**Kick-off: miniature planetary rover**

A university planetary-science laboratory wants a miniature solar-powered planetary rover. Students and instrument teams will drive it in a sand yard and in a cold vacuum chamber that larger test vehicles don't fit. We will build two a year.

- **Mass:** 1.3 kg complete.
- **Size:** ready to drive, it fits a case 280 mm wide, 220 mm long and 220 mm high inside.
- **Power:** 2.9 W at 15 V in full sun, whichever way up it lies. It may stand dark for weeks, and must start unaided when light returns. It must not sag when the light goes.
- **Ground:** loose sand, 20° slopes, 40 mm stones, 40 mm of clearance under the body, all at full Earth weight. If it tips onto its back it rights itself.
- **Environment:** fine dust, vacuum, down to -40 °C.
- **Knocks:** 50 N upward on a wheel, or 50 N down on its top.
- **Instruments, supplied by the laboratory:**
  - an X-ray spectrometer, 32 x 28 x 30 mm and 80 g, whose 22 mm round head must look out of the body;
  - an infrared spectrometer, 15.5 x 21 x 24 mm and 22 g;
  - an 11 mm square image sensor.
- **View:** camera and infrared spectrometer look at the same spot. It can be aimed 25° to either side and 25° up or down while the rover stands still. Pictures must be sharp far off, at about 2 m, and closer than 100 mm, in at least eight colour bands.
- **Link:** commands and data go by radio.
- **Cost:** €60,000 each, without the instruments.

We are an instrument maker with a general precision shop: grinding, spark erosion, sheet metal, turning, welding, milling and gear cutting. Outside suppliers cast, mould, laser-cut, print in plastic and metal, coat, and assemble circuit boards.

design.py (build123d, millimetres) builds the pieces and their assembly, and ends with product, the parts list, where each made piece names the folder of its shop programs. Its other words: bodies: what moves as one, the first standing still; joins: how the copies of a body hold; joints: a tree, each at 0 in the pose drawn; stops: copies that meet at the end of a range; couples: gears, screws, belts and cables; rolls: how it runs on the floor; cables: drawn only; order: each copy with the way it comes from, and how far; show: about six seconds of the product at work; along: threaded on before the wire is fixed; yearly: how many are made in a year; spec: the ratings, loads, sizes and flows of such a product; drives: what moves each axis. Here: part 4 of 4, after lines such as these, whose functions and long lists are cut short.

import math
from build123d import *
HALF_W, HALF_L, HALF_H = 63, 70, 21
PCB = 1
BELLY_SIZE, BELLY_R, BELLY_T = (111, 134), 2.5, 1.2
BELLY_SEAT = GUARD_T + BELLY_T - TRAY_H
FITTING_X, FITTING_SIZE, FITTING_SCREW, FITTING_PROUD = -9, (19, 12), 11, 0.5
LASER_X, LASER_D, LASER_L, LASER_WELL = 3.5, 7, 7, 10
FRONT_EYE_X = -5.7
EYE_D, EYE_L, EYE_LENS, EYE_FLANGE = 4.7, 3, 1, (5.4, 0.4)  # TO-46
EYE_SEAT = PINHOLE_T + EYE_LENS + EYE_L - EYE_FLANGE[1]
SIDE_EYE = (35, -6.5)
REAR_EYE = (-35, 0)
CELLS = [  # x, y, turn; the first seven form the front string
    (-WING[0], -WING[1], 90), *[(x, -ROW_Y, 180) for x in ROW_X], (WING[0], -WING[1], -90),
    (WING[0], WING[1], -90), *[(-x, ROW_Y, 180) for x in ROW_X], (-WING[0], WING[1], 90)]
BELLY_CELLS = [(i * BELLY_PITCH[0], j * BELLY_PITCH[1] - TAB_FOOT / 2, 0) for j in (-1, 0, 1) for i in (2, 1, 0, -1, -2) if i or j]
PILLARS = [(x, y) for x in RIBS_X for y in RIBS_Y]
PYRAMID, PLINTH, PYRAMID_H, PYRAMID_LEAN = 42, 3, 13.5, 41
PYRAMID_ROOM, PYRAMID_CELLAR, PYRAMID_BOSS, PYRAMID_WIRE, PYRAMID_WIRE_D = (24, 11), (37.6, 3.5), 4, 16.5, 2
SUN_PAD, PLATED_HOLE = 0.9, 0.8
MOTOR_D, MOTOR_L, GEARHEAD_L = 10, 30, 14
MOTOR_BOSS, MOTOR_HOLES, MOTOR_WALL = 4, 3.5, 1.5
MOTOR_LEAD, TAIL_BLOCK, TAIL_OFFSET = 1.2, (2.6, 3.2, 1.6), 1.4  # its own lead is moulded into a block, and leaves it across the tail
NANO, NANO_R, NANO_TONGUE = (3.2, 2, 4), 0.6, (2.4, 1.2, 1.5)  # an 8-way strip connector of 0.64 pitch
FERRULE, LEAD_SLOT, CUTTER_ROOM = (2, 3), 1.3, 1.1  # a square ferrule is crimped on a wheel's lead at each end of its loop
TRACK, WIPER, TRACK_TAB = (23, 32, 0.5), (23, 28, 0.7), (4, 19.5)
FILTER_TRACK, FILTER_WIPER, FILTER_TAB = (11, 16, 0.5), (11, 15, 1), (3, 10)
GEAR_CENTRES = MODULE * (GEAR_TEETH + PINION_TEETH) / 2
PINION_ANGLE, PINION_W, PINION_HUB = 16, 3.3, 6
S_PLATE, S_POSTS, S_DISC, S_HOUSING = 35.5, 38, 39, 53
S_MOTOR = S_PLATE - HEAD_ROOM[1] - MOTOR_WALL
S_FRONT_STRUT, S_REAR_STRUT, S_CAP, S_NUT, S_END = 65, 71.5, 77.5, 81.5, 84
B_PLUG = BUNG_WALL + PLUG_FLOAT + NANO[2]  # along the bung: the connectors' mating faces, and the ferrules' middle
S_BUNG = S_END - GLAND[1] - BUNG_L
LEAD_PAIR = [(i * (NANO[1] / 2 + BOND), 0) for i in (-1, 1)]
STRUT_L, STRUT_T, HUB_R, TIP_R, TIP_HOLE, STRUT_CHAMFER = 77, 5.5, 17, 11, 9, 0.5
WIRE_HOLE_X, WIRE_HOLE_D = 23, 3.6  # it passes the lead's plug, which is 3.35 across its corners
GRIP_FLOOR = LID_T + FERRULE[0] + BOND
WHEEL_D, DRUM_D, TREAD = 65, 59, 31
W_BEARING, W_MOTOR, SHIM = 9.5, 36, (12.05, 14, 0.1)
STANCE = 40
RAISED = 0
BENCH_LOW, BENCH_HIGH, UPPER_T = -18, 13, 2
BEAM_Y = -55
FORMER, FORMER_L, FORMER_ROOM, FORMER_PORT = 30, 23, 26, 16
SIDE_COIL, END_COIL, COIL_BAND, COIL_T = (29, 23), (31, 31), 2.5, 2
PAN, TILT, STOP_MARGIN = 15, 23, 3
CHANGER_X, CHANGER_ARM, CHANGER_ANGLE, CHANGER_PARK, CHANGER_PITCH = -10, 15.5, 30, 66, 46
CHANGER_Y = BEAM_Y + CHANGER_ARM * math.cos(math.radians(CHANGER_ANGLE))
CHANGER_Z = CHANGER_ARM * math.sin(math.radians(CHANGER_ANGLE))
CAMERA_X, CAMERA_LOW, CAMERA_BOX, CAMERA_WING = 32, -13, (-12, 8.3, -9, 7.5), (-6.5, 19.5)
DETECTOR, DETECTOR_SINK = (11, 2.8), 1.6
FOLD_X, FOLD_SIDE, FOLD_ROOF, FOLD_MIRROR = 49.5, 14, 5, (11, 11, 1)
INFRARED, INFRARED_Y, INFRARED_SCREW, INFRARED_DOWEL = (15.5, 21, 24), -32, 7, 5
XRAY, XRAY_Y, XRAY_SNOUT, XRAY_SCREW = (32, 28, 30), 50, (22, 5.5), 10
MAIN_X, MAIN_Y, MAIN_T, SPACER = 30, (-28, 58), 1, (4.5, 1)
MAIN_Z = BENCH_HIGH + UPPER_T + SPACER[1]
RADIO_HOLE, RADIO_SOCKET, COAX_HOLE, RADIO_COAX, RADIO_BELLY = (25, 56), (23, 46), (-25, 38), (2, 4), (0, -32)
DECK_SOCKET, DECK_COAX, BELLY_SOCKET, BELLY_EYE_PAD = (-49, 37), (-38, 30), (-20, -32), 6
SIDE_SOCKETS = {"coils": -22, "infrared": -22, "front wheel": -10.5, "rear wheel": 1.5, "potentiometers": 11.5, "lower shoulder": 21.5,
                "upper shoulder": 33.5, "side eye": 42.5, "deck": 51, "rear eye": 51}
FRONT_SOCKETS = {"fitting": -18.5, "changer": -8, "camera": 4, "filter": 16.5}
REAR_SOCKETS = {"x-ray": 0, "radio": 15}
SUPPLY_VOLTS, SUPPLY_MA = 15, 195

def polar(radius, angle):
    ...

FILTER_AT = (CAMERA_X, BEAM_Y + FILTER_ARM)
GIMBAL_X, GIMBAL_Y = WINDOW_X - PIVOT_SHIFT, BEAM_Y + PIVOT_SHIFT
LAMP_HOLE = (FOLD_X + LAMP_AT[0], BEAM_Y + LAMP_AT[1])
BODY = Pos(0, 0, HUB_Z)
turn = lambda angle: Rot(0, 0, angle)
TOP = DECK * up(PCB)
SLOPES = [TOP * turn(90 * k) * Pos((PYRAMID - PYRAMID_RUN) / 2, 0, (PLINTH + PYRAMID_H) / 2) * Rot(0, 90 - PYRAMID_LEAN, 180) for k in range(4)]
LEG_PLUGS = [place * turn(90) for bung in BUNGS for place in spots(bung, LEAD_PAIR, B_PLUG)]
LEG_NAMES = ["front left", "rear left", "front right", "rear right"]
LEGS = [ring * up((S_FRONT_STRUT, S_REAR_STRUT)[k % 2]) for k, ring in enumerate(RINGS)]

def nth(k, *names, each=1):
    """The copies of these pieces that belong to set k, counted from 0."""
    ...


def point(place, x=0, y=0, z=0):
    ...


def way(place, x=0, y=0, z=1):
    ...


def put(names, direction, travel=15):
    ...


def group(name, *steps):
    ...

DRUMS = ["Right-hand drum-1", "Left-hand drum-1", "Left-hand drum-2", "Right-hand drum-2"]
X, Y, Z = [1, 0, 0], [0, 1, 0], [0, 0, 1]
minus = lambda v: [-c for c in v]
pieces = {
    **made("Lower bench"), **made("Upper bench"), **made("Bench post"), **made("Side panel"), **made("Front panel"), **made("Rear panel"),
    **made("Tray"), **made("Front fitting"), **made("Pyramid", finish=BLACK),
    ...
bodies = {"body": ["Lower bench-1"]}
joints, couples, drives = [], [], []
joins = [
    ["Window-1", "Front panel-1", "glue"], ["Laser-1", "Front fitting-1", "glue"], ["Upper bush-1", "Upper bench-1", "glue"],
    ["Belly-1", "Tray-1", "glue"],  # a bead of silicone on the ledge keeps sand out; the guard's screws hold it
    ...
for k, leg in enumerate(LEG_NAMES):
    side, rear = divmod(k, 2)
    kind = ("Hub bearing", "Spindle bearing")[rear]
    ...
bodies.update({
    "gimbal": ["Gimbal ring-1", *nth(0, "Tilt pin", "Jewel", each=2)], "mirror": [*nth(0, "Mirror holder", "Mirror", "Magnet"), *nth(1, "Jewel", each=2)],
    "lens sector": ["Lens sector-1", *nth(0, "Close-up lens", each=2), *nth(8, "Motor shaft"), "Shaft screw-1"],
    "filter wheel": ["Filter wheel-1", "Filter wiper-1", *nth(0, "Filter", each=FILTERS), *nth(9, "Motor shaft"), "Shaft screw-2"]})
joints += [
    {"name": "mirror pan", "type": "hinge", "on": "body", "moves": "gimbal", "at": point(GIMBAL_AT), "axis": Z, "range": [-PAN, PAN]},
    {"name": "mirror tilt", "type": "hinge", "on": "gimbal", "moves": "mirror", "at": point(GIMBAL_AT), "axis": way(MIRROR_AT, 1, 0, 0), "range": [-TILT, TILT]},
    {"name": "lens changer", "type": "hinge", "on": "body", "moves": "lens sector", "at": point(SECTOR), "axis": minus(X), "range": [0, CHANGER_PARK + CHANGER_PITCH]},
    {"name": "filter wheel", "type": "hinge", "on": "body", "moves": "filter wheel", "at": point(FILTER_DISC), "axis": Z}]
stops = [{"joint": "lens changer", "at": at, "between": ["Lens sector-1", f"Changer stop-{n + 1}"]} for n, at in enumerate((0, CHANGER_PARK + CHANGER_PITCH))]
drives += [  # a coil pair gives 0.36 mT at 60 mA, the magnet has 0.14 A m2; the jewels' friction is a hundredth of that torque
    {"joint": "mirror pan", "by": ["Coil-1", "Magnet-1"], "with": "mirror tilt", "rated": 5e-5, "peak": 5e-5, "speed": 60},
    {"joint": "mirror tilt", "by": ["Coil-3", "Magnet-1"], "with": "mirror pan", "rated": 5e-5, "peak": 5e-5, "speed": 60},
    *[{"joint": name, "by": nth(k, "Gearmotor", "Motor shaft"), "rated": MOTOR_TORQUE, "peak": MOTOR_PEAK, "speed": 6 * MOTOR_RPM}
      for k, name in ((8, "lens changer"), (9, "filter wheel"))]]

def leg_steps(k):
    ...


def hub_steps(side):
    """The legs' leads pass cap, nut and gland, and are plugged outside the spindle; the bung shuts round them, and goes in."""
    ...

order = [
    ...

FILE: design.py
    group("belly", ["Belly-1"], *[put(nth(len(CELLS) + n, "Solar cell", "Contact grid"), minus(Z)) for n in range(len(BELLY_CELLS))], put("Sun detector-4", Z)),
    group("tray", ["Tray-1"], put("@belly", minus(Z)), put("Guard-1", minus(Z)), put(nth(0, "Guard screw", each=len(PILLARS)), minus(Z))),
    put("@tray", minus(Z)), put(nth(0, "Tray screw", each=4), minus(Z), 20),
    *[step for k in range(4) for step in leg_steps(k)], *hub_steps(0), *hub_steps(1),
    group("pyramid", ["Pyramid-1"], *[put(nth(n, "Small cell", "Small grid"), way(slope)) for n, slope in enumerate(SLOPES)],
          put(nth(0, "Pyramid bush", each=4), minus(Z)), put("Aerial bush-1", Z)),
    group("deck", ["Deck-1"], *[put(nth(n, "Solar cell", "Contact grid"), Z) for n in range(len(CELLS))], put("Deck rod-1", Z), put("@pyramid", Z),
          put(nth(0, "Pyramid screw", each=2), Z, 20), put(nth(0, "Pyramid nut", each=2), minus(Z)), put("Aerial-1", Z, 20)),
    put("@deck", Z), put(nth(0, "Deck screw", each=8) + nth(0, "Short deck screw", each=2), Z),
]


def route(body, place, bend, *corners):
    """Points along a lead that runs from corner to corner on one body, with bends of that radius."""
    corners = [Vector(c) for c in corners]
    ways = [(b - a).normalized() for a, b in zip(corners, corners[1:])]
    marks = [(corners[0], ways[0])]
    for corner, before, after in zip(corners[1:], ways, ways[1:]):
        lead = bend * math.tan(math.radians(before.get_angle(after)) / 2)
        marks += [(corner - before * lead, before), (corner + after * lead, after)]
    marks.append((corners[-1], ways[-1]))
    return [[body, point(place, *at), way(place, *to)] for k, (at, to) in enumerate(marks) if k == 0 or (at - marks[k - 1][0]).length > 0.3]


def lead(diameter, finish, *corners):
    return {"d": diameter, "finish": finish, "through": route("body", BODY, 3.1 * diameter, *corners)}


PLUG_Z, PLUG_X = MAIN_Z + MAIN_T + 1.5, MAIN_X + 4.2
TAIL = MOTOR_L + TAIL_BLOCK[2] / 2
WHITE, RED, BLUE = "white plastic", "red plastic", "blue plastic"


def side_lead(i, name, diameter, finish, *corners, pin=0, reach=PLUG_X):
    y = SIDE_SOCKETS[name] + pin
    return lead(diameter, finish, (i * MAIN_X, y, PLUG_Z), (i * reach, y, PLUG_Z), *corners)


def front_lead(name, diameter, finish, *corners, pin=0, reach=4):
    x = FRONT_SOCKETS[name] + pin
    return lead(diameter, finish, (x, MAIN_Y[0], PLUG_Z), (x, MAIN_Y[0] - reach, PLUG_Z), *corners)


def rear_lead(name, diameter, finish, *corners):
    return lead(diameter, finish, (REAR_SOCKETS[name], MAIN_Y[1], PLUG_Z), (REAR_SOCKETS[name], MAIN_Y[1] + 4.5, PLUG_Z), *corners)


def wheel_leads(k):
    """From the main board through the spindle to the leg's socket, with a loop that lets the bung be drawn out;
    from its plug through the gland, round the hub in a free loop, and down the hollow strut."""
    side, rear = divmod(k, 2)
    i, name, bore = 2 * side - 1, ("front wheel", "rear wheel")[rear], LEAD_PAIR[rear][0]
    inside = side_lead(i, name, MOTOR_LEAD, WHITE, (i * PLUG_X, SIDE_SOCKETS[name], 10.9), (i * 5, bore, 10.9), (i * 5, bore, 0),
                       (i * (S_BUNG + B_PLUG - NANO[2]), bore, 0))
    under = (1 - 2 * rear) * (2 * side - 1)  # the strut's side that faces the ground
    end, floor, hole = S_END - (S_FRONT_STRUT, S_REAR_STRUT)[rear], GRIP_FLOOR - FERRULE[0] / 2, WIRE_HOLE_X - 0.5
    loop = [(3, 3.5 * under, end + 8), (6, 11.5 * under, end + 5), (15, 14.5 * under, end + 2), (WIRE_HOLE_X - 1.5, 6.5 * under, end + 0.5)]
    body, tail = f"{LEG_NAMES[k]} strut", W_MOTOR - TAIL
    run = route(body, LEGS[k], 3.7, (hole, 0, end - 6), (hole, 0, floor), (STRUT_L - 2.9, 0, floor), (STRUT_L - 0.4, 0, tail), (STRUT_L + TAIL_OFFSET, 0, tail))
    gland = route("body", LEG_PLUGS[k], 3.7, (0, 0, NANO[2]), (0, 0, S_END - S_BUNG - B_PLUG))
    return inside, {"d": MOTOR_LEAD, "finish": WHITE, "through": [*gland, *[[body, point(LEGS[k], *p)] for p in loop], *run]}


def shoulder_leads(i):
    """The two shoulder motors, two potentiometers and sun detector of one side."""
    (y, z), (eye_y, eye_z), tail = polar(GEAR_CENTRES, PINION_ANGLE), SIDE_EYE, i * (S_MOTOR - TAIL)
    to_motor = lambda back, way: [(i * PLUG_X, back, way * 10), (tail, back, way * 10), (tail, y, way * 10), (tail, y, way * (z - TAIL_OFFSET))]
    return [
        side_lead(i, "lower shoulder", MOTOR_LEAD, RED, (i * PLUG_X, 29.5, 12), *to_motor(29.5, -1)),
        side_lead(i, "upper shoulder", MOTOR_LEAD, RED, *to_motor(SIDE_SOCKETS["upper shoulder"], 1)),
        side_lead(i, "potentiometers", 0.7, BLUE, (i * (S_DISC - 2.5), 0, PLUG_Z), (i * S_DISC, 0, PLUG_Z), pin=-1.5, reach=32.5),
        side_lead(i, "potentiometers", 0.7, BLUE, (i * 43, 4, PLUG_Z), (i * 49, 0, PLUG_Z), (i * (S_HOUSING - TRACK[2]), 0, PLUG_Z), pin=1.5, reach=33),
        side_lead(i, "side eye", 0.7, BLUE, (i * PLUG_X, eye_y + 3, i * eye_z), (i * 45, eye_y, i * eye_z), (i * (HALF_W - EYE_SEAT - EYE_FLANGE[1]), eye_y, i * eye_z))]


def coil_lead(pin, finish, *corners):
    """From the coils' socket, or without a pin from one coil of a pair to the other; the corners lie about the gimbal's centre."""
    corners = [(GIMBAL_X + x, GIMBAL_Y + y, z) for x, y, z in corners]
    return lead(0.5, finish, *corners) if pin is None else side_lead(-1, "coils", 0.5, finish, *corners, pin=pin, reach=MAIN_X + 5 + pin)


def slope_lead(n, pole):
    """From one of a pyramid cell's two contacts, both at its back, through a plated hole; it is soldered under the deck."""
    top = PLINTH + (PYRAMID / 2 - PYRAMID_WIRE) / math.tan(math.radians(PYRAMID_LEAN))
    corners = [(PYRAMID_WIRE, y * pole, z) for y, z in ((0.3, top), (0.3, PYRAMID_CELLAR[1] - 0.7), (SUN_PAD, 0.6), (SUN_PAD, -PCB))]
    return {"d": 0.5, "finish": BLUE if pole > 0 else RED, "through": route("body", TOP * turn(90 * n), 2, *corners)}


def service_loop(x, y):
    """Corners of a loop that hangs in the rear left bay, so that the deck is plugged while it is held above the body."""
    return (x + 9, y, 9), (x + 9, y, -12), (x, y, -12)


SIDE_FACE, END_FACE, SIDE_EDGE, END_EDGE, PAST = (FORMER + COIL_T) / 2, (FORMER_L + COIL_T) / 2, SIDE_COIL[0] / 2, END_COIL[0] / 2, FORMER / 2 + COIL_T + 1.2
UNDER_FLOOR, UNDER_DECK, BELLY_TOP = -HALF_H - PCB - 1.5, HALF_H - 1.5, BELLY_SEAT - HALF_H - PCB
CHANGER_TAIL, FILTER_TAIL = CHANGER_X + TAIL, CAMERA_LOW + MOTOR_WALL + TAIL

# Supply: two strings of seven cells on the deck, and two on the belly for when the rover lies on its back, each with a blocking diode and a bypass diode
# for each cell. Either face gives 15 V 0.19 A (2.9 W) in full sun: the deck through the deck lead, the belly through the radio lead. There is no battery.
# Eight double-layer capacitors of 1 F in series on the radio board, behind a 0.75 A fuse, lie across that rail. From 15 to 6.6 V they give 11 J, from 12.5 V 7 J:
# 2.4 s of full load with no sun at all, where righting passes edge-on to the sun in half a second.
# 5 V, 0.5 A (2 A converter on the main board): ten three-phase drivers, three coil bridges, radio, lamp and, through a switch, both spectrometers.
# The converter is locked out until the store has 12.5 V, and runs until it is down to 6.6 V, so that it starts in any light and never hangs.
# 3.3 V, 0.13 A of that (0.3 A regulator on the main board): processor, gate array, thirty Hall sensors of 1.5 mA, potentiometers, sun detectors; 0.18 A with image sensor and laser.
# Each gearmotor (11 ohm in all, 0.45 A stalled) has its own 1.3 A driver and shunt, and an eight-core PTFE flying lead with a keyed 1 A plug: three phases, three Hall
# signals and their supply. The gate array commutates from the Hall signals and counts them; the processor reads each shunt, and limits a motor to 0.25 A after a second.
# Housekeeping and the listening radio take 0.9 W. Of the 1.6 W that is left for the drives, standing takes 0.5 W, a step 1.3 W (0.36 N m and 0.2 A on two shoulders),
# and four wheels 1.4 W at full speed on sand. The store carries short peaks; as its voltage sags the processor cuts back the pulses. The instruments work while the rover rests.
# Each coil pair (60 mA) is wired in series to one bridge. The five potentiometers, sun detectors and pyramid cells go to analogue inputs.
# The processor keeps each strut's whole turns in non-volatile memory, and holds it to its range; a wheel's lead is fitted untwisted at the middle of that range.
# The filter wheel is read by its potentiometer. The lens changer homes on a stop pin at its rated torque, twice the detent's; it takes that zero
# only if it then counts the right number of Hall steps to the other pin.
# There is no brake and no stop button: one enable line, pulled low on reset, watchdog or undervoltage, cuts all drivers; each driver also trips by itself
# on a short or heat, and reports it to the gate array. Without power the motors' detent (0.05 N m at the head, 0.22 at a shoulder) holds the stance.
# It doesn't hold with a wheel lifted, so the processor puts that wheel down as soon as the store falls to 12.5 V.
# A lead of several cores is drawn as one cable, and only the legs' plugs in the spindles are drawn
cables = [
    *[cable for k in range(4) for cable in wheel_leads(k)], *shoulder_leads(-1), *shoulder_leads(1), *[slope_lead(n, pole) for n in range(4) for pole in (-1, 1)],
    coil_lead(-2.5, RED, (SIDE_FACE, 6, PLUG_Z), (SIDE_FACE, 6, SIDE_EDGE)), coil_lead(2.5, BLUE, (-SIDE_FACE, 6, PLUG_Z), (-SIDE_FACE, 6, SIDE_EDGE)),
    coil_lead(None, RED, (SIDE_FACE, 0, SIDE_EDGE), (SIDE_FACE, 0, 19.5), (-SIDE_FACE, 0, 19.5), (-SIDE_FACE, 0, SIDE_EDGE)),
    coil_lead(-0.5, RED, (4, END_FACE, PLUG_Z), (4, END_FACE, END_EDGE)),
    coil_lead(-1.5, BLUE, (10, 9, PLUG_Z), (PAST, -8, PLUG_Z), (PAST, -8, 10), (PAST, -END_FACE, 10), (END_EDGE, -END_FACE, 10)),
    coil_lead(None, RED, (END_EDGE, END_FACE, -10), (PAST, END_FACE, -10), (PAST, -END_FACE, -10), (END_EDGE, -END_FACE, -10)),
    coil_lead(0.5, RED, (0, 10, PLUG_Z + 1), (0, 10, SIDE_FACE + 1)), coil_lead(1.5, BLUE, (-3, 17, PLUG_Z), (-3, 17, -SIDE_FACE), (-3, FORMER_L / 2, -SIDE_FACE)),
    coil_lead(None, RED, (-8, FORMER_L / 2, SIDE_FACE), (-8, 16, SIDE_FACE), (-8, 16, -SIDE_FACE), (-8, FORMER_L / 2, -SIDE_FACE)),
    front_lead("fitting", 0.6, BLUE, (FITTING_X + FRONT_EYE_X, -36, PLUG_Z), (FITTING_X + FRONT_EYE_X, -64.6, PLUG_Z), (FITTING_X + FRONT_EYE_X, -64.6, 0),
               (FITTING_X + FRONT_EYE_X, -HALF_L + 2.5, 0), pin=-1.5, reach=2),
    front_lead("fitting", 0.6, RED, (-13.5, -35, PLUG_Z), (-13.5, -64.3, PLUG_Z), (FITTING_X + LASER_X, -64.3, 10), (FITTING_X + LASER_X, -64.3, LASER_D / 2), pin=1.5, reach=2),
    front_lead("changer", MOTOR_LEAD, RED, (FRONT_SOCKETS["changer"] + 2, MAIN_Y[0] - 4, CHANGER_Z + 2), (CHANGER_TAIL, MAIN_Y[0] - 6, CHANGER_Z),
               (CHANGER_TAIL, CHANGER_Y - TAIL_OFFSET, CHANGER_Z), pin=2),
    front_lead("camera", 1, WHITE, (FRONT_SOCKETS["camera"], MAIN_Y[0] - 3.3, -17.2), (12, BEAM_Y + 6, -17.2), (19, BEAM_Y, -17.2), (CAMERA_X - DETECTOR[0] / 2, BEAM_Y, -17.2), reach=3.3),
    front_lead("filter", MOTOR_LEAD, RED, (24, FILTER_AT[1], FILTER_TAIL), (FILTER_AT[0] + TAIL_OFFSET, FILTER_AT[1], FILTER_TAIL), pin=1),
    *[front_lead("filter", 0.5, colour, (FRONT_SOCKETS["filter"] + k - 3, MAIN_Y[0] - 3, -5), (FILTER_AT[0] + k, MAIN_Y[0] + k, CAMERA_LOW - 0.25),
                 (FILTER_AT[0] + k, FILTER_AT[1] + FILTER_TAB[1], CAMERA_LOW - 0.25), pin=k - 3, reach=3) for k, colour in ((-1, WHITE), (0, RED), (1, BLUE))],
    side_lead(1, "infrared", 1, WHITE, *[(PLUG_X - 1, y, z) for y, z in ((-15.8, PLUG_Z), (-15.8, 6), (INFRARED_Y + 6, 6))], (FOLD_X - INFRARED[0] / 2, INFRARED_Y + 6, 6),
              reach=PLUG_X - 1),
    *[side_lead(1, "infrared", 0.6, colour, (LAMP_HOLE[0] + gap, LAMP_HOLE[1], PLUG_Z), (LAMP_HOLE[0] + gap, LAMP_HOLE[1], BENCH_HIGH - 0.5),
                pin=gap - 2.5, reach=PLUG_X + gap) for colour, gap in ((RED, 0.5), (BLUE, -0.5))],
    side_lead(1, "rear eye", 0.7, BLUE, (-REAR_EYE[0], 42, PLUG_Z), (-REAR_EYE[0], 42, 0), (-REAR_EYE[0], HALF_L - EYE_SEAT - EYE_FLANGE[1], 0), reach=-REAR_EYE[0]),
    rear_lead("x-ray", 1, WHITE, (REAR_SOCKETS["x-ray"], MAIN_Y[1] + 4.5, BENCH_LOW + XRAY[2])),
    side_lead(-1, "deck", 1.2, RED, (DECK_SOCKET[0] + 9, 42.5, PLUG_Z), *service_loop(DECK_SOCKET[0], 42.5), (DECK_SOCKET[0], 42.5, UNDER_DECK), (*DECK_SOCKET, UNDER_DECK), reach=36),
    rear_lead("radio", 1.4, WHITE, (RADIO_HOLE[0], MAIN_Y[1] + 4.5, 5), (*RADIO_HOLE, -10), (*RADIO_HOLE, UNDER_FLOOR - 2.5), (RADIO_SOCKET[0], RADIO_SOCKET[1] + 3, UNDER_FLOOR), (*RADIO_SOCKET, UNDER_FLOOR)),
    lead(1, RED, (*RADIO_BELLY, UNDER_FLOOR), (RADIO_BELLY[0], -60, UNDER_FLOOR), (BELLY_SOCKET[0], -60, UNDER_FLOOR), (*BELLY_SOCKET, BELLY_TOP + 1.5)),
    *[lead(0.5, colour, (0.8 * i, 0, BELLY_TOP - BELLY_T + EYE_L), (0.8 * i, 0, BELLY_TOP + 4.5), (BELLY_EYE_PAD * i, 0, BELLY_TOP + 4.5), (BELLY_EYE_PAD * i, 0, BELLY_TOP))
      for i, colour in ((-1, RED), (1, BLUE))],
    lead(0.8, "black plastic", (*RADIO_COAX, UNDER_FLOOR), (RADIO_COAX[0], 32, UNDER_FLOOR - 0.7), (*COAX_HOLE, UNDER_FLOOR - 0.7), (*COAX_HOLE, 0), (COAX_HOLE[0] - 4, 41, 0),
         *service_loop(DECK_COAX[0] - 2, 41)[1:], (DECK_COAX[0] + 2, 39, UNDER_DECK), (*DECK_COAX, UNDER_DECK + 0.5)),
]


def drive(distance, **axes):
    return {"roll": distance, "front right wheel": round(math.degrees(2 * distance / WHEEL_D)), **{name.replace("_", " "): value for name, value in axes.items()}}


product = {
    "name": "A miniature planetary rover", "yearly": 2,
    "pieces": pieces, "bodies": bodies, "joins": joins, "joints": joints, "stops": stops, "couples": couples, "drives": drives, "cables": cables, "order": order,
    "rolls": {"along": minus(Y), "wheels": [[f"{leg} wheel", drum_name] for leg, drum_name in zip(LEG_NAMES, DRUMS) if leg != "front right"]},
    "show": [
        {"move": {"front right shoulder": STANCE - RAISED}, "seconds": 0.8},
        {"move": drive(50, mirror_pan=PAN), "seconds": 0.8},
        {"move": drive(80, front_left_shoulder=-50, mirror_pan=0, mirror_tilt=TILT), "seconds": 0.95},
        {"move": drive(110, front_left_shoulder=0, rear_left_shoulder=50, mirror_pan=-PAN, mirror_tilt=0), "seconds": 0.95},
        {"move": drive(140, rear_left_shoulder=0, rear_right_shoulder=50, mirror_pan=0, mirror_tilt=-TILT), "seconds": 0.95},
        {"move": drive(170, rear_right_shoulder=0, front_right_shoulder=0, mirror_tilt=0), "seconds": 0.95},
        {"move": {"lens changer": CHANGER_PARK + CHANGER_PITCH, "filter wheel": 200}, "seconds": 0.8}],
    "spec": {"grams": 1300, "volts": SUPPLY_VOLTS, "watts": 2.9,
             "loads": [{"on": DRUMS[1], "newtons": 50, "way": Z}, {"on": "Pyramid-1", "newtons": 50, "way": minus(Z)}]},
}
